I'd like us to build a small tracked reconnaissance robot for the police, fire and search teams who order from our catalogue. Someone carries it in on their back, sends it up the stairs or into a wreck, and looks and listens before anybody follows. Think 200 a year. Folded for carrying, with the aerial off, it has to fit in 660 x 490 x 190 mm and weigh no more than 16 kg with batteries. People will also grab it by hand and lower it on a line.

It should do 8 km/h on the flat, climb stairs with 180 mm risers at up to 35 degrees, and take 2.7 kg of the customer's own kit on its back. Six hours of mixed work on a charge. They want a colour picture with zoom, a heat picture, the distance to what they're looking at, light in the dark, and sound both ways. The zoom camera must get at least 600 mm off the floor and turn round and round without ever having to unwind. No cables outside to snag. It gets rained on, driven through mud and hosed down. If the power or the radio link dies halfway up a staircase, it stops and stays there. It runs on the 28.8 V BB-2590 packs the teams already own (127 x 112 x 62 mm, 1.4 kg each), swapped by hand. If a drive up at the camera breaks, they should be able to change it with a hex key.

We're a machine shop, so remember two things. Our mills take pieces up to 600 mm long, and our toolmaker only has room for eight moulds.

**Design reasoning**

## What the stairs, the backpack and a fall ask

- **Weight:** 16 kg plus 2.7 kg of kit is 18.7 kg, or 183 N. For drops and knocks I take three times that, 550 N.
- **Stairs:** 183 N x sin 35° = 105 N of pull. On a 72.6 mm pitch radius that is 3.8 N m at each track axle.
- **Speed:** 8 km/h is 2.22 m/s. A 38-tooth wheel of 12 mm pitch moves 456 mm a turn, so it needs 292 rpm.
- **Riser:** 180 mm is nearly twice the height of the highest front wheel axle that folds into 190 mm, which is 95 mm. Tracks alone will not get onto the first step.

## Folding it into 190 mm

| Question | Chosen | Rejected, and why |
|---|---|---|
| Getting onto a 180 mm riser | Two flippers on the front axle, 234 mm to the tip | Fixed raised nose: its front axle would sit near 180 mm, so even with a wheel as small as a flipper's tip wheel the track's top would be near 205 mm |
| Turning the flippers | One motor and one tube through both hollow axles | A motor each: another 220 g motor and 231 g gear set, in a nose that is already full |
| Track motors, 140 mm long | Side by side, one 30° lower | End to end: 280 mm, with 184 mm between the walls |
| Batteries | One inside each track loop | Flat under the folded head: at most 27 mm is free there, so the folded height rises from 164 to at least 199 mm |
| Camera height | Cranked neck that folds back | Telescopic mast: at least four tubes from a 190 mm package, with the cables through all of them |

The hull is a deep nose for the drives and a shallow tray for the boards. The neck folds rearward and lays the head in the bay over the tray. The two track motors pass with 1.0 mm between them.

## Torque at every axis

| Axis | Needs | Rated / peak | Slip clutch |
|---|---|---|---|
| Each track | 3.8 N m | 4.2 / 9.5 N m | none |
| Flipper pair | 28 N m | 32 / 82 N m | 65 to 72 N m |
| Shoulder | 13 N m, estimate | 18 / 27 N m | 43 N m |
| Three head joints | 2.2 N m, estimate | 3.6 / 5.4 N m | 8.8 N m |

**Tracks.** A 220 W motor with a 23:1 head drives the axle through a 12:20 chain. At 333 rpm the robot does 0.456 m x 5.56 /s = 2.53 m/s, or 9.1 km/h. Peak chain pull is 9.5 N m / 20.3 mm = 468 N. The small sprocket's hub runs in its own bearing in the side plate, so more than half of that pull stays off the gear head. The axle bearings are 24.5 mm apart. A 550 N landing on one wheel puts 550 x 51.5 / 24.5 = 1160 N on the outer one. On the flipper's wheels, 55 mm further out, it puts up to 550 x 106.5 / 24.5 = 2390 N there, which has yet to be checked against the bearing's static rating.

**Flippers.** For the worst lift, with the neck stretched forward, I put the mass centre as far ahead as the front axle: 183 N x 432/666 x 0.234 m = 28 N m. A 64:15 spur stage and a hollow 100:1 strain-wave set fit round the tube. A dry clutch guards them against blows. It slips below the motor's peak, so the usable peak is 65 to 72 N m, not 82. If one flipper takes all of it, the tube's hexagon end (17 mm, threaded 14) sees 72,000 x 8.5 / 4428 = 138 MPa in shear, about half of what 7075-T6 bears before yielding. The notch at the drive pin's 5 mm cross hole and the hub screw's preload are not in that sum, and must be worked out before release.

**Shoulder.** The motor lies inside the lower neck tube and drives a 14:35 bevel pair. The gear head bears 20 N m at its peak, so 50 N m at the joint. A greased clutch set to 43 N m lies between that and the drive's 27.

**Head joints.** Tilt, pan and tilt are one module used three times, so a team carries a single spare. Its gear head bears 5 N m, or 10 at the joint after the 20:40 stage. The clutch slips first, at 8.8.

## Turning without unwinding, stopping without power

Each joint from the shoulder up has a slip ring, so supply, bus and Ethernet run inside the neck and pan has no end stop. The radio's lead passes from the hull straight through the side plate.

Track, flipper and shoulder motors have spring brakes. On 35° stairs each track brake must hold 3.8 / (23 x 20/12) = 0.10 N m at the motor. The main switch's second pole feeds a stop line. Without it the drive boards cannot lift a brake. Each drive also stops when its bus falls silent. A 2.7 ohm resistor on the hull burns what the motors return downhill.

Two packs hold 2 x 10.3 Ah x 28.8 V = 593 Wh, which allows 99 W on average over six hours.

## What we mill and what gets a mould

At 200 a year most pieces are milled or turned. Seven moulds go to pieces needed in numbers, or that must be endless.

| Pieces | Material | Process | What it asks of the shape |
|---|---|---|---|
| Hull, side plates, flipper plates | 7075-T6 | milled | rounded pocket corners; the side plate's 546 mm fits our mills |
| Roller rails | 7075-T6 | milled from bar | pockets open to one side |
| Head shell, lid, faceplate | 6061-T6 | milled | 2 mm shell walls, cut from several sides |
| Axles, holders, hubs, housings | 7075-T6 | turned, then milled | bearing seats cut in one chucking |
| Cross tube, neck tubes | 6061-T6 | sawn, ends bored | short seats for spigots |
| Covers, handle arms | 6061-T6 | laser-cut | flat |
| Clutch wafers | phosphor bronze | laser-cut | flat, tumbled |
| Pinions, wave gear, output gears | 42CrMo4 | turned, hobbed or broached, hardened | plain rings and hubs |
| Wheels, track supports | PA6 | injection moulded | 0.6 to 1° draft |
| 32 bogie rollers | acetal | injection moulded | cored from both ends |
| Four tracks | TPU round aramid tapes | moulded endless | small noses in the mould carry the tapes |
| Contact blocks, battery latches | acetal | milled | steps and bores open to a cutter |

Bought in: motors, strain-wave set, bevel gears, chain, bearings, seals, sensors, radio, aerial, connectors and batteries.

## Keeping water out

The large covers sit on 1.5 mm closed-cell foam, squeezed to 1 mm by spacers round the screws. The drive axles run in lip seals with dust lips, on hardened steel sleeves. Joints and windows have O-rings.

## Building and mending it

1. Hull bearings, track motors, chains, side plates and axles.
2. The flipper gearbox is built on the bench and lowered into the nose. The tube is pushed through and pinned.
3. Handle, battery contacts, radio, boards, lid, then bay cover.
4. Rails, rollers, wheels and tracks. Idlers are tensioned and clamped from inside the side plates.
5. Flippers, aerial, neck, modules and head, then batteries.

A module comes off its neighbour by two M3 screws in its cap. A pack comes out by two quarter-turn levers.

## Against the brief

| Target | Verdict |
|---|---|
| 660 x 490 x 190 mm folded | Met: 596 x 439 x 164 mm, aerial unscrewed |
| 16 kg | Missed by calculation: the budget is 14.5 kg, but adding up the pieces gives about 16.7 kg. To be weighed. At least 16.7 - 16 = 0.7 kg has to come off the hull, side plates, roller rails and head shell, and how thin they can go must be worked out against the 550 N knock. The model that follows has neither these cuts nor the seals and outside screws that the camera drive needs, and all of them must be in it before release |
| 8 km/h | Met by calculation: 9.1 km/h |
| 35° stairs, 180 mm risers | To be tested: rated torque leaves 10% for track losses at 16 kg and 6% at 16.7 kg, and peak torque covers more, but only in bursts. How long a climb the motors bear must be worked out from their heating; if the losses are larger, a motor sprocket of 11 teeth instead of 12 has to trade spare speed for torque, as the chain case has no room for a bigger axle sprocket |
| 2.7 kg of kit | To be tested. It mounts by the bay cover's M3 screws. With the head folded in, only about 150 mm of the bay's length stays free for it; we must ask the teams whether their kit fits |
| Six hours | To be tested: met only if the average stays under 99 W. Steady hard driving will not last that long |
| Pictures, distance, light, sound | Met: zoom, thermal and drive cameras, rangefinder, lamp, illuminator, microphone and loudspeaker |
| Camera at 600 mm | Met: 80 + 55 + 436 + 90 + 38 = 699 mm |
| Endless turning, no outside cables | Met |
| Stops and stays on stairs | To be tested: brake torque, and the base board's stop when the radio link drops. That stop isn't in the model yet: the board has to let the bus fall silent when the link is lost |
| Rain, mud, hosing | To be tested, but first the battery leads need sealed glands: they pass the side plates in split grommets, behind contact blocks without a gasket |
| Hand carrying, lowering on a line | To be tested: handle and tether post at 550 N |
| Packs swapped by hand | Met with the flippers clear of the packs. If the power dies with them folded back, a spare pack drives them clear, through a lead from the box and a sealed supply socket in the nose lid. The flipper motor is rated at 4 A, and socket and pack carry 10 A. Without the socket a flipper would have to come off first, by its hub screw; that is still the way if the flipper drive itself or the radio has failed. The socket is one more opening to keep dry |
| Camera drive changed with a hex key | Not met with a hex key alone: each change needs fresh liquid gasket, and the last joint means opening the sealed head. The spare comes with ready-coated screws, which need no thread locker. Rubber seals at cap, port and screw heads must come with it too, and replace the liquid gasket. The last joint's screws must be reached from outside the head, and others must take over their share of holding it up; the seals' grooves have to be worked out |
| 600 mm mills, eight moulds | Met: 546 mm, seven moulds |

Known weak spots: the shoulder clutch slips in a drop harder than 43 / 13 = 3.3 g, and its encoder then corrects the angle. With the head looking ahead and not tipped, the controller keeps the first tilt between -70° and 190° from the pose drawn, so that the head does not strike the neck. Folding takes this joint to 235°, and for that the controller first tips the head back by 81°.

design.py (build123d, millimetres) builds the pieces and their assembly, and ends with product, the parts list, where each made piece names the folder of its shop programs. Its other words: bodies: what moves as one, the first standing still; joins: how the copies of a body hold; joints: a tree, each at 0 in the pose drawn; stops: copies that meet at the end of a range; couples: gears, screws, belts and cables; cables: drawn only; order: each copy with the way it comes from, and how far; show: about six seconds of the product at work; limbs: a latch, tab or flap that bends as part of its piece; yearly: how many are made in a year; spec: the ratings, loads, sizes and flows of such a product; drives: what moves each axis; tools: tool points with their payload. Part 1 of 5:

FILE: design.py
"""Backpackable tracked reconnaissance robot: two tracks, two flippers, a four-axis neck and a sensor head."""

import math
from contextlib import contextmanager
from functools import cache

from build123d import *


# The chassis has its origin in the middle of the front axle: x forward, y to the left, z up.
# A name that ends in _Y is a distance from the middle plane, and holds for both sides.
SIDES = {"right": -1, "left": 1}

FLIPPER_DROP = 35  # flippers below the chassis line
NECK_RISE = 6.5  # neck tubes above the chassis line
LINK_LEAN = 26  # pan link forward from square to the neck
HEAD_PAN = -68
HEAD_TILT = 0
STOWED = {"pan": -HEAD_PAN, "second tilt": -81, "first tilt": 235}

# Main tracks and wheels
WHEELBASE = 432
TRACK_Y, TRACK_W, TRACK_T = 142, 64, 2.5
TOOTH_PITCH, WHEEL_TEETH, TIP_TEETH = 12, 38, 10
CORD = 1.3  # the pitch line lies this far above a track's inner face
WHEEL_R = WHEEL_TEETH * TOOTH_PITCH / math.tau - CORD
TIP_R = TIP_TEETH * TOOTH_PITCH / math.tau - CORD
TRACK_TEETH = WHEEL_TEETH + 2 * WHEELBASE // TOOTH_PITCH
CLEATS, CLEAT_H = 36, 6.5
CORD_T, CORD_W, MAIN_CORDS, FLIPPER_CORDS = 0.8, 5, (-19, 0, 19), (-9, 9)  # endless aramid tapes on the pitch line
WINDING_W, WINDING_STEP = 1, 2  # the mould's winding noses carry the tapes, and leave a groove in every second tooth gap
LUG_W, LUG_H = 9.5, 4.5
RIM_W, RIM_T, COG_W = 44, 2.7, 7
SPOKES, SPOKE_T = 20, 2.4
HUB_D, HUB_W, HEX_AF = 37, 30, 27
DRAFT, RIB_DRAFT = 0.6, 1
ROLLERS, ROLLER_PITCH, ROLLER_D, ROLLER_W, ROLLER_PIN_D, ROLLER_PIN_L = 16, 19.5, 18.5, 24, 5, 20
ROLLER_PIN_SUNK = 5  # the shoulder goes so far into the rail, so that it takes the bending and not the thread
ROLLER_Z = ROLLER_D / 2 - WHEEL_R

# Flippers
FLIPPER_Y, FLIPPER_TEETH = 197, 64
FLIPPER_TRACK_W, FLIPPER_TRACK_T, FLIPPER_TOOTH_H = 35, 2.5, 2
FLIPPER_CLEATS, FLIPPER_CLEAT_H = 22, 5
GUIDE_W, GUIDE_H = 3.6, 3.5  # a rib inside the track runs between the two tip wheels
FLANGE_D, FLANGE_BORE, FLANGE_T, FLIPPER_WHEEL_W, FLIPPER_HUB_W = 148, 114, 2.5, 16.5, 13
FLIPPER_WHEEL_FACE = 20.5  # from the middle of the plate
WEB_T, FIELD_T, BOSS_D, BOSS_W, TUBE_AF = 4, 1.4, 30, 12, 17
RIB = [(0, 10), (70, 15), (185, 3)]  # x and width; it stands as high as the boss
RIM_WAY, LAND_T, LAND = (131, 146), 6.4, [(50, 12), (69, 42), (88, 12)]  # between these diameters the wheels' rims pass over a low, wide land
SUPPORT_L, SUPPORT_W, SUPPORT_H, SUPPORT_T, SUPPORT_AT, GUSSETS, GUSSET_PITCH = 158, 11, 14.5, 2, 128, 5, 30
SUPPORT_HOLES = [(-45, 6.5), (70, 6.5)]
TIP_W, TIP_CAP_D, TIP_CAP_T, TIP_SHIM = 15, 15.4, 1.6, 0.3
TIP_BEARING, TIP_BEARINGS_AT, TIP_PLAY = (8, 16, 5), (0, 8), 0.1  # two 688 in each tip wheel, from its inner face
TIP_PIN_L, TIP_SEAT = TIP_SHIM + TIP_W, round(TIP_BEARING[1] - 0.08, 2)  # nylon wants a tighter grip than metal

# Hull and its covers
HULL_Y, NOSE_X, STEP_X, TAIL_X = 106, 40, -112, -372
KEEL_Z, BAY_Z, RIM_Z, DECK_Z = -52, -24, 26.5, 29.5
NOSE_R, WALL, FLOOR, COVER_T = 32, 3, 2, 1.21
FOAM_T, GASKET, SPACER_D = 1.5, 1, 5  # closed-cell gaskets, free and as squeezed down to the spacers round the screws
CHAIN_CASE_Y, MOTOR_WALL_Y, AXLE_WALL_Y = 95, 92, 85
SILL_Z, POST_Z = -44, -43
LID_SCREWS = [(x, s * y) for s in (-1, 1) for x, y in ((31, 90), (-19, 90), (-64, 100.5), (-102, 100.5), (-107, 55))] + [(35, 10), (35, 70)]
COVER_SCREWS = [(x, s * y) for s in (-1, 1) for x, y in ((-118, 48), (-150, 101), (-235, 101), (-270, 101), (-362, 101), (-367, 35))]
HULL_SCREWS = [(33, 17), (-14, -43), (-102, 10), (-102, -43), (-150, -43), (-235, -43), (-362, -43)]  # x, z
HULL_DOWELS = [(-80, -43), (-270, -43)]
CABLE_SLOT_L, CABLE_SLOT_Z, CABLE_SLOT_H, CABLE_SLOT_D, MOTOR_SLOT_Y = 42, -37, 12, 40, 71
CABLE_D, CABLE_HOLE = 5, 12  # battery and radio leads; the holes pass their plugs
HUMP = (-29, 29, -86, 12, 40.5)  # over the flipper reducer: x, x, y, y, top
LID_PAD = 9  # the lid's thickness under the shoulder
RECEIVER_AT, SWITCH_AT, SUPPLY_AT, FINS_AT = (-90, 25), (-90, -30), (-52, -77), (-54, 20)
DUMP_AT, DUMP_SIZE, DUMP_SCREWS = (-322, 89.5), (38, 25, 12), [(-15, 0), (15, 0)]  # the braking resistor's SOT-227 case

# Side plates and what they carry
PLATE_T, PLATE_WEB, PLATE_END_R, PLATE_TOP, PLATE_BOTTOM = 6, 1.5, 57, 62.5, -64
SIDE_Y = HULL_Y + PLATE_T
RAIL_X, RAIL_L, SHELF_Z, SHELF_W, SHELF_T, RAIL_KEEL = -224, 308, -50, 58, 1.8, (14.5, 21.5, 25.5)  # the keel: bosses, web, outer face
RAIL_SCREWS = [(k * 3 * ROLLER_PITCH, -58) for k in range(-2, 3)]
TOP_RAIL_L, TOP_RAIL_T, TOP_SCREWS = 280, 1.5, (-129, -43, 43, 129)
BATTERY_X, BATTERY_L, BATTERY_H, BATTERY_W = -162.5, 127, 111.8, 62.2  # BB-2590 case
BATTERY_Z, BATTERY_VENT = SHELF_Z + BATTERY_H / 2, (-49, 46)
BATTERY_GAP, LIP_AT, LIP_T = 0.8, 63, 2  # foam holds the pack off the side plate and against the lips
KEEPER_W, KEEPER_LIP, BLOCK_H, BLOCK_SCREWS = 17, 6, 46, (-16, 16)
LATCH_Z, LATCH_THROW, LATCH_W, LATCH_PIN, LATCH_HEAD, LATCH_PEG, LATCH_GAP = 40, 11.8, 9.6, (6, 60), 10.5, 8.3, 0.7
LEVER_TIP, LEVER_ROOT, LEVER_LIFT = 5, 10, 5.5  # a lever's tip is so wide; it bends from its root, by so many degrees
CATCH_W, CATCH_T, CATCH_RIDGE, CATCH_SCREWS = 15, 8, (2.8, 2), (-4, 4)  # the post behind whose ridge both tips snap; the ridge's width and height
LATCH_X = BATTERY_X - BATTERY_L / 2 - LATCH_THROW
BLOCK_X = BATTERY_X + BATTERY_L / 2 + GASKET + KEEPER_W / 2
PLUG_FLANGE, PLUG_PCD, BATTERY_PAD = (33, 3), 25.5, (60, 50, 7.5)
RADIO_X, RADIO_Z, RADIO_L, RADIO_H, RADIO_W, RADIO_WALL = -296.5, 2.5, 105, 104, 59, 1.5
RADIO_SCREWS = [(s * 48, z) for s in (-1, 1) for z in (47.5, -17.5)]
RADIO_CABLE = (-305, -36)
ANTENNA_AT, ANTENNA_OUT, ANTENNA_L, MOUNT_H, MOUNT_SCREWS, COAX_Y = (-21.5, 11.5), 9, 390, 22, (-13, 13), -4
TNC_D, TNC_PITCH = 11.11, 0.907  # 7/16-28 UNEF
STUB_FLANGE_D, STUB_FLANGE_T, STUB_PCD, STUB_PIN_AT, STUB_RECESS = 50, 7, 38, (16, -11), 3.2
STUB_TRAVEL = (-3, 7)  # back to tension the track, forward to fit it
STUB_BORE, HUB_PLAY = (11, 32), 0.5  # diameter and depth; the room along its axle in which a nylon hub swells
TENSION_X, TENSION_SCREWS = 35, (-8, 8)  # ahead of the rear axle
CROSS_TUBE_AT, CROSS_TUBE_D, TUBE_WALL = (-501, -5), 22.225, 1.2  # leaves a hand room behind the stowed neck
TETHER_AT, ARM_SCREWS, ARM_T = (-497, 52), [(-470, 24), (-476, -16)], 4.76

# Track drive
CHAIN_Y, CHAIN_PITCH, CHAIN_LINKS, CHAIN_ROLLER, CHAIN_TEETH, SPROCKET_T = 100.5, 6.35, 36, 3.3, (12, 20), 2.8  # 04C chain
CHAIN_PIN, CHAIN_PLATE, CHAIN_INSIDE = (2.31, 7.9), (6.02, 0.76), 3.1  # diameter and length; height and thickness; between the inner plates
DRIVE_MOTOR_D, DRIVE_PCD, DRIVE_PILOT, DRIVE_SHAFT = 32, 26, 20, 8
DRIVE_HEAD_L, DRIVE_MOTOR_L = 40, 140  # gear head 40, motor 64, brake and encoder 36
MOTOR_DROP = {"right": 30, "left": 0}  # degrees below the front axle, so that the two motors pass each other
SPROCKET_BEARING, SEAT_BOSS = (15, 21, 4), (44, 95.6)  # 6702; the rim round the hull's bearing seat: outside, y
BUSH_FLANGE, TUBE_PLAY = 0.9, 0.3  # the flange of the torque tube's bush runs so far clear of the flipper plate
AXLE_D, AXLE_BORE, AXLE_CORE, AXLE_FROM_Y, AXLE_TO_Y = 30, 20, 22, 83, FLIPPER_Y - BOSS_W / 2 - TUBE_PLAY - BUSH_FLANGE
AXLE_BEARING, HULL_BEARING, INNER_BEARING_Y, OUTER_BEARING_Y = (30, 42, 7), (25, 37, 7), 87, 111.5  # 6806 and 6805
HOLDER_D, HOLDER_PILOT, HOLDER_PCD = 60, 46, 53
SEAL, TUBE_SEAL, SEAL_SLEEVE = (35, 42, 7), (19, 24, 4), (32, 8)  # shaft, outside, width; the steel sleeve under the first: bore, length
WHEEL_Y = TRACK_Y - HUB_W / 2
WHEEL_BEARING = (15, 24, 7)  # 3802
BUSH_L, TUBE_SEAL_SEAT = 8.5, 13  # the torque tube's seal lies behind its bush
BUSH_PLAY = 0.2  # on the tube, as turned; pressing in, the tube's coat and warmth each take some of it

# Flipper drive; its stations count from the middle plane toward the right
TUBE_D, TUBE_BORE, TUBE_THREAD = 19, 13, 14
FLIPPER_MODULE, FLIPPER_GEARS, FLIPPER_SHIFT, WAVE_RATIO = 0.8, (15, 64), 0.3, 100
FLIPPER_MOTOR_Z = -FLIPPER_MODULE * sum(FLIPPER_GEARS) / 2
FLIPPER_MOTOR_D, FLIPPER_MOTOR_L, FLIPPER_PCD, FLIPPER_SHAFT = 30, 76, 22, 5
MOTOR_PLATE_AT, MOUNT_AT, SPLINE_AT, CUP_AT, CLUTCH_AT, PIN_AT = -6, 0, 17, 44, 64, 78
MOUNT_R, SPLINE_D, SPLINE_T, SPLINE_PCD, CUP_PCD, CLUTCH_PCD = 36.5, 70, 7.5, 62, 30, 63
REDUCER_BEARING, OUTPUT_BEARING = (25, 32, 4), (40, 52, 7)  # 6705 and 6808
GEAR_CASE_D, HOUSING_D, HOUSING_FLANGE, CUP_BORE = 55, 56, 3, 22
MOUNT_FOOT_SCREWS, MOUNT_FRONT_SCREWS = (-32, -17), (-7.5, 7.5)
READER_AT, ENCODER_D = 21, 28
LINING_D, LINING_BORE, LINING_T, DISC_T, RING_T, PRESSURE_T, PRESSURE_BORE = 56, 45, 1, 3, 5.5, 4.2, 36
CLUTCH_SPRING, CLUTCH_PIN, CLUTCH_BOSS = (25.4, 50, 2, 2.15), (5, 16), 25  # DIN 2093 B50, 3.4 high when free and 2.35 as set; it is drawn flatter by what the pieces round it give
SPLINE_PILOT, SPLINE_SCREWS, CUP_SCREWS, CUP_PIN_PCD, CUP_PIN = 2, 12, 12, 34, (3, 8)

# Shoulder
SHOULDER_Z, NECK_Y = 55, 81
BARREL_D, BARREL_BORE, BARREL_IN, BARREL_OUT, SOCKET_D, SOCKET_X, COLLAR_X = 50, 45.5, -37.5, 20, 40, 44, 26
POST_FROM_Y, POST_TO_Y, POST_R, POST_PCD, SHAFT_FLANGE, CONNECTOR_Y = 19, 43, 23, 28, (38, 6), 29
POST_SCREWS = [(x, y) for x in (-29, 29) for y in (POST_FROM_Y + 5, POST_TO_Y - 5)]
POST_PINS, POST_PIN = [(x, CONNECTOR_Y) for x in (-17, 17)], (4, 12)  # dowels between deck and post; two more tie post and shaft
COLLAR_D, COLLAR_FLAT, COLLAR_NOSE = 14, 6, 10  # the collar connector's halves are clocked by a flat
BARREL_BEARING, CAP_BEARING, BARREL_BEARING_Z, CAP_BEARING_Z = (20, 32, 7), (15, 28, 7), -33, 7  # 6804 and 6902
SEAL_LAND, GLAND, GLAND_Z = 23, (25.4, 2), -36.3  # the barrel's O-ring lies in a groove, and runs on the shaft
BEVEL_MODULE, BEVEL_TEETH, BEVEL_FACE, BEVEL_SHIFT = 1.25, (14, 35), 8, 0.35  # the shift thickens the pinion's roots
CROWN_Z, CROWN_BORE, CROWN_PCD, CROWN_PIN, STACK_D = (-15, -6), 19, 39, (3, 12), 35.5  # the crown gear's back and front
CLUTCH_PLATES, PLATE_WAFER_T, CLUTCH_PLATE_T, CROWN_SPRING = 4, 0.91, 0.61, (17.2, 26, 1.5, 1.65)  # the spring as set, 2.05 high when free
SHOULDER_MOTOR_D, SHOULDER_MOTOR_L, PINION_END, NEEDLES_AT = 32, 118, 56.5, (0.2, 18.2)  # two HK1412 carry the pinion
NEEDLE_BEARING_BORE = 14  # shaft diameter, inside the needles
NEEDLE_BEARING_OD = 20  # outside diameter, once pressed in
NEEDLE_BEARING_L = 12  # width
NEEDLE_BEARING_NEEDLE = 2  # needle diameter
NEEDLE_BEARING_N = 19  # needles
NEEDLE_BEARING_WALL = 1.0  # cup wall

# Neck
LOWER_D, UPPER_D = 38.1, 25.4
CRANK_X, CRANK_RISE, CRANK_ANGLE, CRANK_D, NECK_L = 235, 50, 57, (32, 28), 436
CRANK_TOP_X = CRANK_X + CRANK_RISE / math.tan(math.radians(CRANK_ANGLE))
LOWER_TO, UPPER_FROM, UPPER_TO, SPIGOT_L = 213, 287, 396, 18
LOWER_SEAT, UPPER_SEAT, CROSS_SEAT, SEAT_L = 36, 23.3, 20.1, SPIGOT_L + 0.5  # the tubes' ends are bored to size
HATCH_AT, HATCH_L, HATCH_W, HATCH_SEAT = 33, 44, 12, 13.2

# The three like modules; stations count from the closed end
MODULE_D, MODULE_L, PORT_Z, PORT_D, PORT_FLOOR = 40, 90, 23.5, 24, 7.5
BAND_D, BAND_W = 40.8, 6.5  # a band round the output end
MODULE_STEP = 90  # from a module's port to the axis of the next; the head is set off the pan axis, so that it stows between the side plates
PORT_SCREWS, PORT_FLAT = [(11, -7.5), (11, 7.5)], 5.5  # they draw the spigot's flat onto the port's
LINK_D, LINK_L = 8, 6  # the connector that mates as a spigot goes home
LINK_TAB, LINK_BASE = (6.5, 8), (12, 1.5)  # what clocks its halves: the plug's tab, wide and so deep in the spigot; the socket's base, long and thick
CAP_L, BULKHEAD_Z, GEAR_Z, GEAR_W, WAFER_T, BEARING_Z = 9, (59.5, 62.5), 66.9, 6, 0.46, 76.5
WAFER_SPRING, NESTED = (27, 31.5, 1, 1.15), 2  # bore, outside, thickness, height as set; 1.55 high when free
MODULE_BEARING = (30, 37, 4)  # 6706
MODULE_MODULE, MODULE_TEETH, OUTPUT_GEAR_D = 0.6, (20, 40), 32
MOTOR_OFFSET = -MODULE_MODULE * (MODULE_TEETH[1] - MODULE_TEETH[0]) / 2
MODULE_MOTOR_D, MODULE_PCD, MODULE_SHAFT = 22, 17, 6
MODULE_HEAD_L, MODULE_MOTOR_L = 37, 52  # a four-stage gear head of 37 on a flat motor of 15
HUB_Z = GEAR_Z + GEAR_W + WAFER_T
CUP_THREAD, NUT_THREAD, RING_THREAD = 33, 28, 38
SEAL_LEAD = (0.8, 1.1)  # cones of 20 degrees lead the O-ring in: on the diameter, and their length
CHANNEL_X, CHANNEL_D, GROOVE_ANGLE = 10.8, 6.5, 80
BRIDGE_D, BRUSH_Z, BRUSH_POSTS, BRIDGE_PINS, NOSE_BUSH = 22.4, 79.5, [(7, -3.5), (7, 3.5)], [(-2.5, -8.6), (8.8, 0)], (5, 7, 5)
SLIP_D, SLIP_T, SLIP_GAP, MAGNET_D = 22.8, 1, 2.5, 4
JOINT_BOARD_D, JOINT_FLAT, BOARD_GAP = 33, 15, 3.5  # the leads come round three flats of a joint board, which stands on spacers

# Head: its origin is where the pan and second tilt axes cross
FACE_X, FACE_T, BACK_X, VISOR_X, CHIN_X, THROAT_X = 72, 6, -78, -93, 22, 44
HEAD_RIGHT, HEAD_LEFT, HEAD_TOP, HEAD_DEEP, HEAD_SHALLOW, CHIN_Y = -92, 104, 65, -14, 9, (29, 59)
SHELL_TOP, SHELL_WALL, TUNNEL_Z, TUNNEL_Y, SKIRT_T, LID_SKIN = 57.5, 2, 21, 28, 3, 1.2
HEAD_LID_SCREWS = [(x, y) for x in (34, -3, -40) for y in (HEAD_RIGHT + 3, HEAD_LEFT - 3)]
BROW_SCREWS = [(HEAD_RIGHT + k * (HEAD_LEFT - HEAD_RIGHT) / 4, 61.3) for k in (1, 2, 3)]
FACE_SCREWS = [(-87.5, -9.5), (-35, -9.5), (99.5, 13.5)]
BEZELS = {"large": (60, 46), "middle": (41, 29), "small": (31, 22), "tiny": (29, 19)}  # outside, clear window
BEZEL_H, WINDOW_T, HOOD, PURGE_AT = 5, 2, (52, 1.5), (56, 53)  # the large bezel's raised rim: bore, height; the screw through which the head is filled with dry gas
WINDOWS = {"Thermal camera": (-60, 21.5, "large"), "Rangefinder": (33, 38, "middle"), "Zoom camera": (79, 38, "middle"),
           "Illuminator": (-8, 39, "small"), "Drive camera": (-16, 2, "tiny"), "Lamp": (19, 2, "tiny")}  # y, z, bezel
SENSORS = {"Thermal camera": (44, 40), "Rangefinder": (28, 56), "Zoom camera": (34, 95), "Illuminator": (24, 30), "Drive camera": (20, 18), "Lamp": (20, 18)}
SENSOR_PIN, SENSOR_EARS = (2.5, 6), {"Thermal camera": 55, "Rangefinder": -50, "Zoom camera": -130, "Illuminator": 150, "Drive camera": 130, "Lamp": 135}  # a dowel clocks each, at this angle
ZOOM_FOOT_X, SPANNER_HOLE = -20, (1.5, 2)  # a screw holds the zoom block's tail; each bezel has two holes for a pin spanner
BUMPER_AT = (60, 76)
GRILLES, GRILLE_L, GRILLE_W = [(51, 29), (-59, 30)], 32, 13
SERVICE_AT, SERVICE_L, SERVICE_W, SERVICE_T, SERVICE_SCREWS, VENT_AT = (-31, 14), 44, 16, 1.9, (-16, 16), (-23, 46)
LUG_FACE_Y, LUG_T, LUG_L, LUG_BOTTOM = MODULE_D / 2 - MODULE_STEP, 18, 36, -17
LUG_PINS = [(y, x - MODULE_STEP) for x, y in PORT_SCREWS]
LUG_SCREWS, LUG_LEAD = [(x, LUG_FACE_Y - 5) for x in (-14, 14)], (0, PORT_FLOOR + 4.2 - MODULE_STEP)

# Boards: length, width, where their holes lie
BOARD_T, WIRE_PITCH, PLUG_REACH = 1.6, 6, 13  # the mouth of an XT30 or MR30 plug lies so far from its pads
BASE_BOARD_AT, BASE_BOARD = (-279, 0), (130, 150, [(x, y) for x in (-60, 60) for y in (-49, 49)] + [(-60, 0), (14, -44), (14, 44)])
DIODES_AT, HEAT_PAD = [(19, -28), (19, 28)], 14  # each pack's diode lies over a post of the hull, on a soft pad
DRIVE_BOARDS_AT, DRIVE_BOARD = [(-172, y) for y in (-68, 0, 68)], (66, 52, [(x, y) for x in (-29, 29) for y in (-22, 22)])
HEAD_BOARD_AT, HEAD_BOARD, HEAD_BOARD_Z = (-28, -8), (70, 72, [(x, y) for x in (-31, 31) for y in (-32, 32)]), 30

# Where cables end on the boards, from each board's middle
BASE_ENDS = {"right battery": (50, -34), "left battery": (50, 34), "switch": (57, -21), "receiver": (47, -13), "outside supply": (8, -62), "neck": (35, 13), "radio": (-30, -62), "resistor": (-43, 62),
             "left drive": (46, -68), "flipper drive": (52, 0), "right drive": (46, 68), "left drive bus": (55, -59), "flipper drive bus": (57, -10.5), "right drive bus": (55, 59), "neck signals": (40, -2)}
DRIVE_ENDS = {"supply": (-19.5, 0), "bus": (-28.5, -12.6), "motor": (19, 0), "sensors": (15, 21.3), "encoder": (14.6, -21.3)}
JOINT_ENDS = {"link": ((2.5, 0), 0), "slip ring": ((-1.5, 9.75), 90), "motor": ((-1.5, -9.75), 270)}  # sockets on the board's back, and the way their mouths look
HEAD_ENDS = {"neck": (0, -28), "Thermal camera": (27, -22), "Drive camera": (27, -7), "Illuminator": (27, 8), "Lamp": (27, 23), "Rangefinder": (12, 29), "Zoom camera": (-12, 29),
             "Microphone": (18, -30), "Loudspeaker": (-20, -30)}

# ISO metric coarse pitches, clearance holes, and screw heads: diameter, height, key
PITCH = {2: 0.4, 2.5: 0.45, 3: 0.5, 4: 0.7, 5: 0.8, 6: 1, 8: 1.25}
CLEAR = {2: 2.4, 2.5: 2.9, 3: 3.4, 4: 4.5, 5: 5.5}
CAP_HEAD = {2: (3.8, 2, 1.5), 2.5: (4.5, 2.5, 2), 3: (5.5, 3, 2.5), 4: (7, 4, 3), 5: (8.5, 5, 4)}
BUTTON_HEAD = {2.5: (4.7, 1.4, 1.5), 3: (5.7, 1.65, 2), 4: (7.6, 2.2, 2.5), 5: (9.5, 2.75, 3), 6: (10.5, 3.3, 4)}
SUNK_HEAD = 2.24  # times the thread
LEAD_IN = 0.4
SLEEVE_L, RIBBON_HOLE, RIBBON = 8, 8, (6, 1.2)  # the head's grommet, and the neck's flat cable of 2 supply and 6 signal wires
SEAT_GRIP = 0.02  # N7, for a bearing's outer ring that has a shoulder on one side only

X, Y, Z = Vector(1, 0, 0), Vector(0, 1, 0), Vector(0, 0, 1)
ON, UNDER = (Align.CENTER, Align.CENTER, Align.MIN), (Align.CENTER, Align.CENTER, Align.MAX)
CUT = Mode.SUBTRACT


# ---------------------------------------------------------------- features that many pieces share

def facing(point, way, x_dir=None):
    """A place on a face that looks along way."""
    return Plane(point, z_dir=way, x_dir=x_dir).location


def on(points, z, way=Z):
    """Places at height z, on a face that looks up or down."""
    return [facing((x, y, z), way, X) for x, y in points]


def polar(r, angle, centre=(0, 0)):
    return (centre[0] + r * math.cos(math.radians(angle)), centre[1] + r * math.sin(math.radians(angle)))


def bolt_circle(d, count, start=0, centre=(0, 0)):
    return [polar(d / 2, start + 360 * k / count, centre) for k in range(count)]


def ring_of(shape, count, start=0):
    """Copies of a feature, evenly round z."""
    return [Rot(0, 0, start + 360 * k / count) * shape for k in range(count)]


def shifted(points, dx, dy=0):
    return [(x + dx, y + dy) for x, y in points]


def outline(*corners, plane=Plane.XY):
    """A sketch through corners; a third number rounds that corner."""
    anticlockwise = sum(a[0] * b[1] - a[1] * b[0] for a, b in zip(corners, corners[1:] + corners[:1])) > 0
    with BuildSketch(plane) as sketch:
        Polygon(*[c[:2] for c in corners][::1 if anticlockwise else -1], align=None)
        for x, y, r in (c for c in corners if len(c) > 2):
            fillet(vertices().sort_by_distance((x, y, 0))[0], r)
    return sketch.sketch


def section(*corners):
    """Half the section of a round piece, through (diameter, z); a third number chamfers that corner."""
    points, spots = [], [Vector(c[0] / 2, c[1]) for c in corners]
    for k, corner in enumerate(corners):
        ends = [spots[k] + (spots[j % len(spots)] - spots[k]).normalized() * corner[2] for j in (k - 1, k + 1)] if len(corner) > 2 else [spots[k]]
        points += [(p.X, p.Y) for p in ends]
    return outline(*points, plane=Plane.XZ)


def turn(*corners, mode=Mode.ADD):
    revolve(section(*corners), Axis.Z, mode=mode)


def oblong(x0, x1, y0, y1, r=0):
    return outline(*[(x, y, r) if r else (x, y) for x, y in ((x0, y0), (x1, y0), (x1, y1), (x0, y1))])


def discs(points, d):
    with BuildSketch() as sketch:
        with Locations(*points):
            Circle(d / 2)
    return sketch.sketch


def hexagon(across_flats, corner_r=0):
    return outline(*[(*p, corner_r) if corner_r else p for p in bolt_circle(across_flats / math.cos(math.pi / 6), 6)])


def slot(length, width, at=(0, 0), angle=0):
    with BuildSketch() as sketch:
        with Locations(at):
            SlotOverall(length, width, rotation=angle)
    return sketch.sketch


def flatted(d):
    """A hole that slips onto a motor shaft with a flat 0.5 deep; the flat drives, retaining compound holds."""
    return discs([(0, 0)], d + 0.03) - oblong(d / 2 - 0.49, d, -d, d)


def grown(sketch, amount):
    with BuildSketch() as result:
        add(sketch)
        offset(amount=amount)
    return result.sketch


def blended(sketch, r):
    """With its inside corners rounded, as a cutter leaves them."""
    return grown(grown(sketch, r), -r)


def rounded(room, r):
    """What a cutter of this radius reaches of a room."""
    return Sketch() + [grown(core, r) for core in grown(room, -r).faces()]


def pocket(room, bosses, boss_d, corner_r):
    """room less round bosses, with every inside corner rounded."""
    return grown(grown(room, -corner_r) - discs(bosses, boss_d + 2 * corner_r), corner_r)


def prism(sketch, start, end, mode=Mode.ADD, plane=Plane.XY, taper=0):
    """Extrudes a sketch from start to end along the plane's normal."""
    way = plane.z_dir * math.copysign(1, end - start)
    laid = [plane.offset(start).location * face for face in sketch.faces()]
    extrude([face if face.normal_at().dot(way) > 0 else -face for face in laid], abs(end - start), dir=way, taper=taper, mode=mode, clean=False)


def drafted(sketch, start, end):
    """A solid that narrows from start to end."""
    with BuildPart() as part:
        prism(sketch, start, end, taper=RIB_DRAFT)
    return part.part


def holes(places, d, depth):
    with Locations(*places):
        Cylinder(d / 2, depth, align=UNDER, mode=CUT)


def funnel(places, mouth, d):
    with Locations(*places):
        Cone(d / 2, mouth / 2, (mouth - d) / 2, align=UNDER, mode=CUT)


def seat(places, d, depth):
    """A bore with a lead-in."""
    holes(places, d, depth)
    funnel(places, d + 2 * LEAD_IN, d)


def tapped(places, d, depth):
    """A blind thread, drilled two pitches deeper."""
    holes(places, d, depth)
    holes(places, d - PITCH[d], depth + 2 * PITCH[d])


def countersunk(places, d, depth):
    holes(places, CLEAR[d], depth)
    funnel(places, SUNK_HEAD * d, CLEAR[d])


def counterbored(places, d, depth, sink):
    holes(places, CLEAR[d], depth)
    holes(places, CAP_HEAD[d][0] + 0.5, sink)


def flank(module, teeth, shift, backlash, r):
    """Half the angle that an involute tooth fills at radius r."""
    involute = lambda a: math.tan(a) - a
    pressure, pitch_r = math.radians(20), module * teeth / 2
    thick = module * (math.pi / 2 + 2 * shift * math.tan(pressure)) - backlash
    return math.degrees(thick / 2 / pitch_r + involute(pressure) - involute(math.acos(min(1, pitch_r * math.cos(pressure) / r))))


def gear(module, teeth, shift=0, backlash=0.05, addendum=1, dedendum=1.25):
    """Involute teeth of 20 degrees, the first on the x axis."""
    pitch_r = module * teeth / 2
    root, tip = pitch_r + module * (shift - dedendum), pitch_r + module * (shift + addendum)
    foot = max(root, pitch_r * math.cos(math.radians(20)))
    edges = []
    for k in range(teeth):
        at = lambda r, side, k=k: polar(r, 360 * k / teeth + side * flank(module, teeth, shift, backlash, r))
        edges += [Edge.make_three_point_arc(*[at(r, side) for r in (foot, (foot + tip) / 2, tip)]) for side in (-1, 1)]
        edges += [Edge.make_line(at(root, side), at(foot, side)) for side in (-1, 1) if foot > root]
        edges.append(Edge.make_three_point_arc(at(tip, -1), at(tip, 0), at(tip, 1)))
        edges.append(Edge.make_three_point_arc(at(root, 1), polar(root, 360 * (k + 0.5) / teeth), at(root, -1, k + 1)))
    return Sketch() + Face(Wire(edges))


class Loop:
    """The pitch line of a track or chain round two wheels, the first at the origin and the second on the x axis."""

    def __init__(self, pitch, length, teeth, radii):
        self.pitch, self.length, self.teeth, self.radii, self.span = pitch, length, teeth, radii, length * pitch / 2
        for _ in range(30):
            self.lean = math.degrees(math.asin((radii[0] - radii[1]) / self.span))
            self.wraps = (teeth[0] * (90 + self.lean) / 360, teeth[1] * (90 - self.lean) / 360)
            self.run = length / 2 - sum(self.wraps)
            self.span = math.hypot(self.run * pitch, radii[0] - radii[1])

    def place(self, s):
        """s pitches anticlockwise from the far side of the first wheel; x points out of the loop."""
        s %= self.length
        side, s = (1, s) if s <= self.length / 2 else (-1, self.length - s)
        along = min(max(s - self.wraps[0], 0), self.run)
        angle = 180 + 360 * (min(s, self.wraps[0]) / self.teeth[0] + max(s - self.wraps[0] - self.run, 0) / self.teeth[1])
        share = along / self.run
        x, y = polar(self.radii[0] + share * (self.radii[1] - self.radii[0]), angle, (share * self.span, 0))
        return Location((x, side * y, 0), (0, 0, side * angle))

    def area(self, out):
        """All that lies within the pitch line, moved out by so much."""
        (r1, r2), angle, far = [r + out for r in self.radii], 90 - self.lean, (self.span, 0)
        with BuildSketch() as sketch:
            with BuildLine():
                first = ThreePointArc(polar(r1, angle), (-r1, 0), polar(r1, -angle))
                second = ThreePointArc(polar(r2, -angle, far), (self.span + r2, 0), polar(r2, angle, far))
                Line(first @ 1, second @ 0)
                Line(second @ 1, first @ 0)
            make_face()
        return sketch.sketch


TRACK = Loop(TOOTH_PITCH, TRACK_TEETH, (WHEEL_TEETH, WHEEL_TEETH), (WHEEL_R + CORD, WHEEL_R + CORD))
FLIPPER_TRACK = Loop(TOOTH_PITCH, FLIPPER_TEETH, (WHEEL_TEETH, TIP_TEETH), (WHEEL_R + CORD, TIP_R + CORD))
CHAIN = Loop(CHAIN_PITCH, CHAIN_LINKS, CHAIN_TEETH, [CHAIN_PITCH / 2 / math.sin(math.pi / n) for n in CHAIN_TEETH])
FLIPPER_L, MOTORS_AT = FLIPPER_TRACK.span, {side: polar(CHAIN.span, 180 + drop) for side, drop in MOTOR_DROP.items()}
FLIPPER_PHASE = FLIPPER_DROP * WHEEL_TEETH / 360 % 1

REAR_R, TOE_R = WHEEL_R + TRACK_T + CLEAT_H, TIP_R + FLIPPER_TRACK_T + FLIPPER_CLEAT_H
TOE = Vector(*polar(FLIPPER_L, -FLIPPER_DROP, (WHEELBASE, 0)))
CHASSIS_PITCH = math.degrees(math.atan2(-TOE.Y, TOE.X) - math.asin((REAR_R - TOE_R) / TOE.length))


# ---------------------------------------------------------------- tracks, wheels and flippers

@cache
def cord_tape(loop):
    with BuildPart() as tape:
        prism(loop.area(CORD_T / 2) - loop.area(-CORD_T / 2), -CORD_W / 2, CORD_W / 2)
    return tape.part


def track(loop, width, thick, cords, noses, first_tooth, cleats, cleat_h, first_cleat):
    """An endless band, moulded round its cords, with cleats whose ends slope down. noses: from and to, across the band."""
    with BuildPart() as band:
        prism(loop.area(thick - CORD) - loop.area(-CORD), -width / 2, width / 2)
        for z in cords:
            prism(loop.area(CORD_T / 2) - loop.area(-CORD_T / 2), z - CORD_W / 2, z + CORD_W / 2, CUT)
        with BuildPart(mode=Mode.PRIVATE) as nose:
            for start, end in noses:
                prism(oblong(-CORD - 0.5, 0.02 - CORD_T / 2, -WINDING_W / 2, WINDING_W / 2), start, end)
        with Locations(*[loop.place(first_tooth + k + 0.5) for k in range(0, loop.length, WINDING_STEP)]):
            add(nose.part, mode=CUT)
        foot, top = thick - CORD - 0.5, thick - CORD + cleat_h
        with BuildPart(mode=Mode.PRIVATE) as cleat:
            prism(outline((foot, -cleat_h / 2.6), (top, -cleat_h / 5), (top, cleat_h / 5), (foot, cleat_h / 2.6)), -width / 2, width / 2)
            side = [(foot, width / 2), (top - cleat_h / 2, width / 2), (top, width / 2 - cleat_h)]
            prism(outline(*side, *[(x, -z) for x, z in side[::-1]]), -cleat_h, cleat_h, Mode.INTERSECT, Plane.XZ)
        with Locations(*[loop.place(first_cleat + k * loop.length / cleats) for k in range(cleats)]):
            add(cleat.part)
    return band.part


@cache
def make_main_track():
    with BuildPart() as belt:
        noses = [(z - CORD_W / 2 - 0.5, z + CORD_W / 2 + 0.5) for z in MAIN_CORDS]
        add(track(TRACK, TRACK_W, TRACK_T, MAIN_CORDS, noses, 0, CLEATS, CLEAT_H, (90 - CHASSIS_PITCH) * WHEEL_TEETH / 360))
        with BuildPart(mode=Mode.PRIVATE) as lugs:  # a row along each edge drives and guides the track
            lug = outline((-1, -2.7), (-1, 2.7), (-CORD - LUG_H, 1.7), (-CORD - LUG_H, -1.7))
            for side in (-1, 1):
                prism(lug, side * TRACK_W / 2, side * (TRACK_W / 2 - LUG_W))
        with Locations(*[TRACK.place(k) for k in range(TRACK_TEETH)]):
            add(lugs.part)
    return belt.part


@cache
def make_flipper_track():
    with BuildPart() as belt:
        toe = FLIPPER_TEETH / 2 - (90 + CHASSIS_PITCH - FLIPPER_DROP) * TIP_TEETH / 360
        noses = [(s * GUIDE_W, s * FLIPPER_TRACK_W / 2) for s in (-1, 1)]
        add(track(FLIPPER_TRACK, FLIPPER_TRACK_W, FLIPPER_TRACK_T, FLIPPER_CORDS, noses, FLIPPER_PHASE, FLIPPER_CLEATS, FLIPPER_CLEAT_H, toe))
        with BuildPart(mode=Mode.PRIVATE) as tooth:
            prism(outline((-1, -2.2), (-1, 2.2), (-CORD - FLIPPER_TOOTH_H, 1.4), (-CORD - FLIPPER_TOOTH_H, -1.4)), -FLIPPER_TRACK_W / 2, FLIPPER_TRACK_W / 2)
        with Locations(*[FLIPPER_TRACK.place(k + FLIPPER_PHASE) for k in range(FLIPPER_TEETH)]):
            add(tooth.part)
        prism(FLIPPER_TRACK.area(-1) - FLIPPER_TRACK.area(-CORD - GUIDE_H), -GUIDE_W / 2, GUIDE_W / 2)
    return belt.part


def spoke(rim_r):
    """A springy spoke, bowed clockwise, from within the hub to within the rim."""
    with BuildSketch() as sketch:
        with BuildLine():
            bow = ThreePointArc(polar(HUB_D / 2 - 1, 0), polar(37, -10), polar(56, 5))
            end, way = bow @ 1, bow % 1
            Line(end, end + way * (math.sqrt(end.dot(way) ** 2 + (rim_r + 0.2) ** 2 - end.length ** 2) - end.dot(way)))
            offset(amount=SPOKE_T / 2)
        make_face()
    return sketch.sketch


def spoked_hub(width, rim_r):
    """The solids of a hub with a hexagon bore and of its spokes, drafted from z = 0 downward."""
    with BuildPart() as hub:
        prism(discs([(0, 0)], HUB_D), 0, -width, taper=DRAFT)
        ease = 2 * width * math.tan(math.radians(DRAFT))
        prism(hexagon(HEX_AF + ease, 2), -width, 0, CUT, taper=DRAFT)
    return [hub.part, *ring_of(drafted(spoke(rim_r), 0, -width), SPOKES)]


def grooved(r, teeth):
    """A rim's outline with a groove for each tooth of the flipper track."""
    groove = outline((r + 1, -2.95), (r + 1, 2.95), (r - FLIPPER_TOOTH_H - 0.1, 1.7), (r - FLIPPER_TOOTH_H - 0.1, -1.7))
    return discs([(0, 0)], 2 * r) - ring_of(groove, teeth)


@cache
def make_main_wheel():
    with BuildPart() as wheel:
        inner, ease = WHEEL_R - RIM_T, RIM_W * math.tan(math.radians(DRAFT))
        turn((2 * inner, 0), (2 * WHEEL_R, 0), (2 * WHEEL_R - ease, -RIM_W / 2), (2 * inner + ease, -RIM_W / 2))
        cog = drafted(oblong(inner + 0.4, WHEEL_R - 0.4, -2.6, 2.6), -RIM_W / 2, -RIM_W / 2 - COG_W)
        add(spoked_hub(HUB_W / 2, inner) + ring_of(cog, WHEEL_TEETH, 180 / WHEEL_TEETH))
        mirror(about=Plane.XY)
    return wheel.part


@cache
def make_flipper_wheel():
    """Two go to a flipper, flanges outward: the inner one drives the track, the outer one idles."""
    with BuildPart() as wheel:
        inner = WHEEL_R - 4.2
        prism(grooved(WHEEL_R, WHEEL_TEETH), -FLANGE_T, -FLIPPER_WHEEL_W, taper=DRAFT)
        turn((0, 0), (2 * inner - 0.3, 0), (2 * inner, -FLIPPER_WHEEL_W), (0, -FLIPPER_WHEEL_W), mode=CUT)
        turn((FLANGE_BORE, 0), (FLANGE_D, 0), (FLANGE_D - 0.1, -FLANGE_T), (FLANGE_BORE + 0.1, -FLANGE_T))
        add(spoked_hub(FLIPPER_HUB_W, inner - 0.4))
    return wheel.part


@cache
def make_tip_wheel():
    with BuildPart() as wheel:
        prism(grooved(TIP_R, TIP_TEETH), 0, -TIP_W, taper=DRAFT)
        for k in range(TIP_TEETH):
            prism(discs([polar(12.4, 360 * (k + 0.5) / TIP_TEETH)], 4.6), -TIP_W, 0, CUT, taper=DRAFT)
        _, outside, width = TIP_BEARING
        holes(on([(0, 0)], 0), outside - 2, TIP_W)  # a shoulder lies between the two bearings
        seat(on([(0, 0)], 0), TIP_SEAT, TIP_W - TIP_BEARINGS_AT[1])
        seat(on([(0, 0)], -TIP_W, -Z), TIP_SEAT, width)
    return wheel.part


@cache
def make_roller():
    with BuildPart() as roller:  # cored from the rail's side
        bore, recess = ROLLER_PIN_D + 0.2, ROLLER_W - ROLLER_PIN_L + 0.3
        turn((bore, -recess), (9.6, -recess), (9.7, 0), (ROLLER_D - 0.2, 0), (ROLLER_D, -recess), (ROLLER_D - 0.4, -ROLLER_W), (14.6, -ROLLER_W),
             (14.2, -recess - 2), (9.4, -recess - 2), (9, -ROLLER_W), (bore + 0.4, -ROLLER_W))
        fillet(edges().filter_by_position(Axis.Z, -recess - 2.1, -recess - 1.9).filter_by(GeomType.CIRCLE), 0.8)
    return roller.part


def support_places():
    """A support lies on each face of the plate along each edge, its ledge just under the track's teeth."""
    places = []
    for edge in (1, -1):
        angle = edge * (90 - FLIPPER_TRACK.lean)
        out = Vector(*polar(1, angle))
        middle = out * (WHEEL_R - FLIPPER_TOOTH_H - 0.2) + Vector(*polar(SUPPORT_AT, angle - edge * 90))
        places += [facing(middle + Z * face * WEB_T / 2, Z * face, -out.cross(Z * face)) for face in (1, -1)]
    return places


@cache
def make_track_support():
    with BuildPart() as support:
        prism(oblong(-SUPPORT_L / 2, SUPPORT_L / 2, 0, SUPPORT_W), 0, SUPPORT_T, taper=DRAFT)
        prism(oblong(-SUPPORT_L / 2, SUPPORT_L / 2, 0, SUPPORT_T + 0.2), 0, SUPPORT_H, taper=DRAFT)
        with BuildPart(mode=Mode.PRIVATE) as gusset:
            prism(oblong(-0.9, 0.9, 1, SUPPORT_W - 0.5), 1, SUPPORT_H - 0.5, taper=DRAFT)
            split(bisect_by=Plane((0, SUPPORT_W - 0.5, SUPPORT_T + 0.5), z_dir=(0, -SUPPORT_H + SUPPORT_T + 1.5, -SUPPORT_W + SUPPORT_T + 0.5)))
        with GridLocations(GUSSET_PITCH, 0, GUSSETS, 1):
            add(gusset.part)
        holes(on(SUPPORT_HOLES, SUPPORT_T), CLEAR[3], SUPPORT_T)
    return support.part


def tapered(stations):
    """An outline about the x axis, through (x, width)."""
    return outline(*[(x, -width / 2) for x, width in stations], *[(x, width / 2) for x, width in stations[::-1]])


@cache
def make_flipper_plate():
    """A deep middle rib takes blows from the side."""
    with BuildPart() as plate:
        edge = FLIPPER_TRACK.area(-CORD - GUIDE_H - 0.7)
        root = discs([(0, 0)], 44) + outline(polar(22, 165), (0, 0), polar(22, -165), (14, -70), (300, -70), (300, 70), (14, 70))
        rib = blended(discs([(0, 0)], BOSS_D) + tapered(RIB) + discs([(RIB[-1][0], 0)], RIB[-1][1]), 6.5)
        land = blended(rib + rounded(tapered(LAND), 4), 6.5)
        prism(edge & root, -WEB_T / 2, WEB_T / 2)
        fields = rounded(tapered([(24, 97), (176, 27)]) - land, 4)  # sunk on both faces
        for face in (-1, 1):
            prism(fields, face * WEB_T / 2, face * FIELD_T / 2, CUT)
        prism(land, -LAND_T / 2, LAND_T / 2)
        prism(rib - (discs([(0, 0)], RIM_WAY[1]) - discs([(0, 0)], RIM_WAY[0])), -BOSS_W / 2, BOSS_W / 2)
        prism(hexagon(TUBE_AF), -BOSS_W / 2, BOSS_W / 2, CUT)
        prism(slot(8.5, CLEAR[4], (FLIPPER_L, 0)), -WEB_T / 2, WEB_T / 2, CUT)  # tensions the track
        holes([place * Pos(x, y) for place in support_places() for x, y in SUPPORT_HOLES], 3, WEB_T)
    return plate.part


def tip_pin(bore, mouth):
    """Two are drawn onto the plate by one screw. Each carries a tip wheel's bearings, and its cap shuts the wheel's bore."""
    with BuildPart() as pin:
        journal, shoulder, cap = TIP_BEARING[0] - 0.01, TIP_SHIM + TIP_BEARINGS_AT[1] + TIP_BEARING[2] + TIP_PLAY, TIP_PIN_L - TIP_CAP_T
        turn((bore, 0), (journal, 0, 0.3), (journal, shoulder), (10.4, shoulder), (10.4, cap), (TIP_CAP_D, cap), (TIP_CAP_D, TIP_PIN_L, 0.4), (mouth, TIP_PIN_L), (bore, TIP_PIN_L - (mouth - bore) / 2))
    return pin.part


@cache
def make_tip_sleeve():
    return tip_pin(CLEAR[4], SUNK_HEAD * 4)


@cache
def make_tip_nut():
    return tip_pin(4, 4.6)


@cache
def make_hub_insert():
    """Carries a ball bearing in the hexagon of a wheel that idles."""
    with BuildPart() as insert:
        bore, width = WHEEL_BEARING[1] - SEAT_GRIP, WHEEL_BEARING[2]
        turn((bore - 3, -12), (AXLE_D, -12, LEAD_IN), (AXLE_D, 0), (35, 0), (35, 1, 0.3), (bore, 1, LEAD_IN), (bore, -width), (bore - 3, -width))
        prism(discs([(0, 0)], 40) - hexagon(HEX_AF - 0.1), -12, 0, CUT)
    return insert.part


HUB_SPACER_L = FLIPPER_WHEEL_FACE - WHEEL_BEARING[2] - BOSS_W / 2
HUB_SCREW_L, HUB_SOCKET = WHEEL_BEARING[2] + HUB_SPACER_L + 12, 7


@cache
def make_hub_spacer():
    with BuildPart() as spacer:
        turn((15.1, 0, 0.3), (25, 0), (25, 1.5), (17.8, 1.5), (17.8, HUB_SPACER_L), (15.1, HUB_SPACER_L, 0.3))
    return spacer.part


@cache
def make_hub_screw():
    """Screws into the torque tube and shuts it, and clamps bearing, spacer and flipper plate."""
    with BuildPart() as screw:
        journal, relief = -WHEEL_BEARING[2] - HUB_SPACER_L + 1, TUBE_THREAD - 1.4
        turn((0, -HUB_SCREW_L), (TUBE_THREAD, -HUB_SCREW_L, 0.7), (TUBE_THREAD, journal - 2), (relief, journal - 2), (relief, journal), (15, journal, 0.3), (15, 0),
             (19, 0), (19, 2, 0.5), (0, 2))
        holes(on([(0, 0)], 2), 8, HUB_SOCKET + 4)  # room for the broach's chips
        prism(hexagon(8), 2 - HUB_SOCKET, 2, CUT)
    return screw.part


STUB_SCREWS = bolt_circle(STUB_PCD, 4)


@cache
def make_stub_axle():
    """Its flange slides on the side plate. The clamp screws and the pin that the tension screw pushes are reached from inside, with wheel and track on."""
    with BuildPart() as axle:
        shoulder, (x, y) = WHEEL_Y - SIDE_Y, STUB_PIN_AT
        journal, end = WHEEL_BEARING[0] - 0.02, shoulder + HUB_W + HUB_PLAY  # the idler's bearings slide on it
        turn((0, 0), (STUB_FLANGE_D, 0), (STUB_FLANGE_D, STUB_FLANGE_T), (18, STUB_FLANGE_T), (18, shoulder), (journal, shoulder), (journal, end, LEAD_IN), (0, end))
        holes(on([(0, 0)], 0, -Z), *STUB_BORE)
        holes(on(STUB_SCREWS, STUB_FLANGE_T), 4, STUB_FLANGE_T)
        holes(on([(x, y), (x, -y)], STUB_FLANGE_T), 4.98, STUB_FLANGE_T)  # one for each side of the robot
        tapped(on([(0, 0)], end), 6, 12)
    return axle.part


@cache
def make_tension_block():
    with BuildPart() as block:
        prism(oblong(-4, 4, -12.5, 12.5, 1.5), 0, 8)
        countersunk(on([(0, y) for y in TENSION_SCREWS], 8), 3, 8)
        holes([facing((4, 0, 4), X)], 4, 8)
    return block.part

# ---------------------------------------------------------------- track drive

@cache
def make_drive_axle():
    """Hollow, for the torque tube. z counts from its inner end."""
    with BuildPart() as axle:
        clip, first, second, wheel, end = [y - AXLE_FROM_Y for y in (INNER_BEARING_Y, INNER_BEARING_Y + 7, OUTER_BEARING_Y, WHEEL_Y, AXLE_TO_Y)]
        journal, groove = HULL_BEARING[0], 23.9  # DIN 471 groove
        land, sleeve, bore = SEAL_SLEEVE[0] + 0.04, wheel - SEAL_SLEEVE[1], TUBE_SEAL[1]
        turn((AXLE_BORE, 0, LEAD_IN), (journal, 0, LEAD_IN), (journal, clip - 1.3), (groove, clip - 1.3), (groove, clip), (journal, clip), (journal, first), (AXLE_D, first, 1.4), (AXLE_D, second + 7),
             (33.8, second + 7), (33.8, sleeve), (land, sleeve), (land, wheel, LEAD_IN), (AXLE_D, wheel), (AXLE_D, end, LEAD_IN), (bore, end, LEAD_IN), (bore, end - TUBE_SEAL_SEAT),
             (AXLE_CORE, end - TUBE_SEAL_SEAT), (AXLE_CORE, second), (AXLE_BORE, second))
        flats = discs([(0, 0)], 40) - hexagon(HEX_AF - 0.1)
        prism(flats, first, second, CUT)
        prism(flats, wheel, end, CUT)
    return axle.part


@cache
def make_seal_sleeve():
    """Hardened and ground, for the shaft seal to run on; the chamfer leads it through the lips."""
    with BuildPart() as sleeve:
        bore, length = SEAL_SLEEVE
        turn((bore, 0, 0.2), (SEAL[0] - 1, 0), (SEAL[0], 1), (SEAL[0], length, 0.2), (bore, length, 0.2))
    return sleeve.part


@cache
def make_tube_bush():
    with BuildPart() as bush:
        bore, outside = TUBE_D + BUSH_PLAY, TUBE_SEAL[1] + 0.06
        turn((bore, -BUSH_L), (outside, -BUSH_L, LEAD_IN), (outside, 0), (34, 0), (34, BUSH_FLANGE), (bore, BUSH_FLANGE, 0.3))
    return bush.part


@cache
def make_wheel_spacer():
    with BuildPart() as spacer:
        length = AXLE_TO_Y - WHEEL_Y - HUB_W - FLIPPER_HUB_W - HUB_PLAY
        turn((AXLE_D + 0.1, 0, 0.3), (34, 0, 0.3), (34, length, 0.3), (AXLE_D + 0.1, length, 0.3))
    return spacer.part


def sprocket(teeth):
    """Teeth for 04C chain, with a roller's seat on the x axis."""
    pitch_r, seat_r, step = CHAIN_PITCH / 2 / math.sin(math.pi / teeth), CHAIN_ROLLER / 2 + 0.08, 360 / teeth
    with BuildSketch() as sketch:
        Circle(pitch_r + 1.4)
        with BuildSketch(mode=Mode.PRIVATE) as gap:
            with BuildLine():
                lip = 62 - step / 2
                bed = ThreePointArc(polar(seat_r, 180 - lip, (pitch_r, 0)), (pitch_r - seat_r, 0), polar(seat_r, lip - 180, (pitch_r, 0)))
                Polyline(bed @ 1, polar(3.6, lip - 90, tuple(bed @ 1)), polar(3.6, 90 - lip, tuple(bed @ 0)), bed @ 0)
            make_face()
        add(ring_of(gap.sketch, teeth), mode=CUT)
    return sketch.sketch


@cache
def make_axle_sprocket():
    """Its collar lies in the mouth of the hull's bearing seat, which centres it until the axle comes."""
    with BuildPart() as wheel:
        start, collar, end = INNER_BEARING_Y + HULL_BEARING[2] - CHAIN_Y, SEAT_BOSS[1] - CHAIN_Y, OUTER_BEARING_Y - CHAIN_Y
        pilot = HULL_BEARING[1] - 0.4
        turn((0, start), (33.2, start), (33.2, start + 0.4), (pilot, start + 0.4, 0.3), (pilot, collar), (33.2, collar), (33.2, end), (0, end))
        prism(sprocket(CHAIN_TEETH[1]), -SPROCKET_T / 2, SPROCKET_T / 2)
        prism(hexagon(HEX_AF), start, end, CUT)
        funnel(on([(0, 0)], end), 31.4, HEX_AF - 1)
    return wheel.part


@cache
def make_motor_sprocket():
    """Its hub runs in a bearing in the side plate, which takes the chain's pull off the gear head."""
    with BuildPart() as wheel:
        journal, end = SPROCKET_BEARING[0] - 0.02, HULL_Y + SPROCKET_BEARING[2] - CHAIN_Y
        prism(sprocket(CHAIN_TEETH[0]), -SPROCKET_T / 2, SPROCKET_T / 2)
        turn((0, -4.5), (journal, -4.5), (journal, end, LEAD_IN), (0, end))
        prism(flatted(DRIVE_SHAFT), -4.5, end, CUT)
    return wheel.part


@cache
def make_chain():
    """Riveted endless, with no connecting link."""
    with BuildPart() as chain:
        pins = [CHAIN.place(k).position for k in range(CHAIN_LINKS)]
        links = [Location((a + b) / 2, (0, 0, math.degrees(math.atan2(b.Y - a.Y, b.X - a.X)))) for a, b in zip(pins, pins[1:] + pins[:1])]
        height, thick = CHAIN_PLATE
        with Locations(*pins):
            Cylinder(CHAIN_ROLLER / 2, CHAIN_INSIDE + thick)
            Cylinder(CHAIN_PIN[0] / 2, CHAIN_PIN[1])
        for first, inside in enumerate((CHAIN_INSIDE / 2, CHAIN_INSIDE / 2 + thick + 0.14)):
            with BuildPart(mode=Mode.PRIVATE) as plates:
                for side in (-1, 1):
                    prism(slot(CHAIN_PITCH + height, height), side * inside, side * (inside + thick))
            with Locations(*links[first::2]):
                add(plates.part)
    return chain.part


@cache
def make_bearing_holder():
    with BuildPart() as holder:
        bore, bearing, end = AXLE_BEARING[1] - SEAT_GRIP, OUTER_BEARING_Y + AXLE_BEARING[2] - SIDE_Y, WHEEL_Y - SIDE_Y - 0.5
        turn((bore, -4, LEAD_IN), (HOLDER_PILOT - 0.03, -4, LEAD_IN), (HOLDER_PILOT - 0.03, 0), (HOLDER_D, 0), (HOLDER_D, 3, 0.3), (HOLDER_PILOT, 3), (HOLDER_PILOT, end, 0.5),
             (SEAL[1], end, LEAD_IN), (SEAL[1], end - SEAL[2]), (39, end - SEAL[2]), (39, bearing), (bore, bearing))
        holes(on(bolt_circle(HOLDER_PCD, 6), 3), CLEAR[3], 3)
    return holder.part


def motor(d, length, head_l, pilot_d, pilot_l, shaft_d, screws, thread):
    """A bought motor's case: its face on z = 0, then gear head or bearing shield, motor and sensor cap."""
    with BuildPart() as case:
        turn((0, -length), (d - 1, -length, 0.8), (d - 1, 7 - length), (d - 0.4, 7 - length), (d - 0.4, -head_l), (d, -head_l), (d, 0, 0.3), (pilot_d, 0), (pilot_d, pilot_l, 0.2),
             (shaft_d + 0.06, pilot_l), (shaft_d + 0.06, -8), (0, -8))
        holes(on(screws, 0), thread, 2 * thread)
    return case.part


def motor_shaft(d, flat_from, length):
    with BuildPart() as shaft:
        turn((0, -7.95), (d, -7.95), (d, length, 0.3), (0, length))
        prism(oblong(d / 2 - 0.5, d, -d, d), flat_from, length, CUT)
    return shaft.part


DRIVE_SCREWS = bolt_circle(DRIVE_PCD, 4, 45)
FLIPPER_SCREWS = bolt_circle(FLIPPER_PCD, 3, 90)
MODULE_SCREWS = bolt_circle(MODULE_PCD, 3)


@cache
def make_drive_motor():
    return motor(DRIVE_MOTOR_D, DRIVE_MOTOR_L, DRIVE_HEAD_L, DRIVE_PILOT - 0.04, 2, DRIVE_SHAFT, DRIVE_SCREWS, 3)


@cache
def make_drive_motor_shaft():
    return motor_shaft(DRIVE_SHAFT, CHAIN_Y - MOTOR_WALL_Y - 4.5, 13)


# ---------------------------------------------------------------- flipper drive

@cache
def make_torque_tube():
    with BuildPart() as tube:
        shoulder = FLIPPER_Y - BOSS_W / 2
        end = shoulder + BOSS_W - 0.5
        turn((TUBE_BORE, 0), (TUBE_D, 0), (TUBE_D, end), (TUBE_THREAD, end), (TUBE_THREAD, end - 14), (TUBE_BORE, end - 14))
        prism(discs([(0, 0)], 30) - hexagon(TUBE_AF - 0.04), shoulder, end, CUT)
        mirror(about=Plane.XY)
        holes([facing((0, TUBE_D, PIN_AT), Y)], 5, 2 * TUBE_D)
    return tube.part


PLATE_SCREWS = [polar(SPLINE_PCD / 2, angle) for angle in (30, 150, 210, 330)]
SPLINE_HOLES, CLUTCH_HOLES = bolt_circle(SPLINE_PCD, SPLINE_SCREWS, 180 / SPLINE_SCREWS), bolt_circle(CLUTCH_PCD, 6, FLIPPER_DROP - 30)
RING_AT = CLUTCH_AT - 2 * LINING_T - DISC_T  # the clutch ring's face, from which the shoulder screws set the spring
PRESSURE_AT = RING_AT + CLUTCH_PIN[1] - PRESSURE_T
READER_SCREWS = [(-8, READER_AT), (8, READER_AT)]
CUP_PINS = bolt_circle(CUP_PIN_PCD, 4, 180 / CUP_SCREWS)


@cache
def make_reducer_mount():
    """Centres the circular spline, and is half of the spur stage's case."""
    with BuildPart() as mount:
        thick, front = SPLINE_AT - MOUNT_AT, NOSE_X - WALL
        with BuildSketch():
            Circle(MOUNT_R)
            add(outline(polar(MOUNT_R, 180), (-MOUNT_R - 1, SILL_Z, 3), (12, SILL_Z, 3), (front, -16, 3), (front, 14), polar(MOUNT_R, 45)))
        extrude(amount=thick + SPLINE_PILOT)
        seat(on([(0, 0)], thick + SPLINE_PILOT), SPLINE_D, SPLINE_PILOT)
        prism(discs([(0, 0)], GEAR_CASE_D) + slot(30, 16, (0, FLIPPER_MOTOR_Z + 7), 90), 0, 8, CUT)
        seat(on([(0, 0)], 8, -Z), REDUCER_BEARING[1] - SEAT_GRIP, REDUCER_BEARING[2])
        holes(on([(0, 0)], thick), 54, 3.5)
        holes(on([(0, 0)], thick), 30, thick)
        tapped(on(SPLINE_HOLES, thick), 3, 6.5)
        tapped(on(PLATE_SCREWS, 0, -Z), 3, 7)
        tapped([facing((x, SILL_Z, thick / 2), -Y) for x in MOUNT_FOOT_SCREWS], 4, 9)
        tapped([facing((front, y, thick - 5), X) for y in MOUNT_FRONT_SCREWS], 4, 6)
    return mount.part
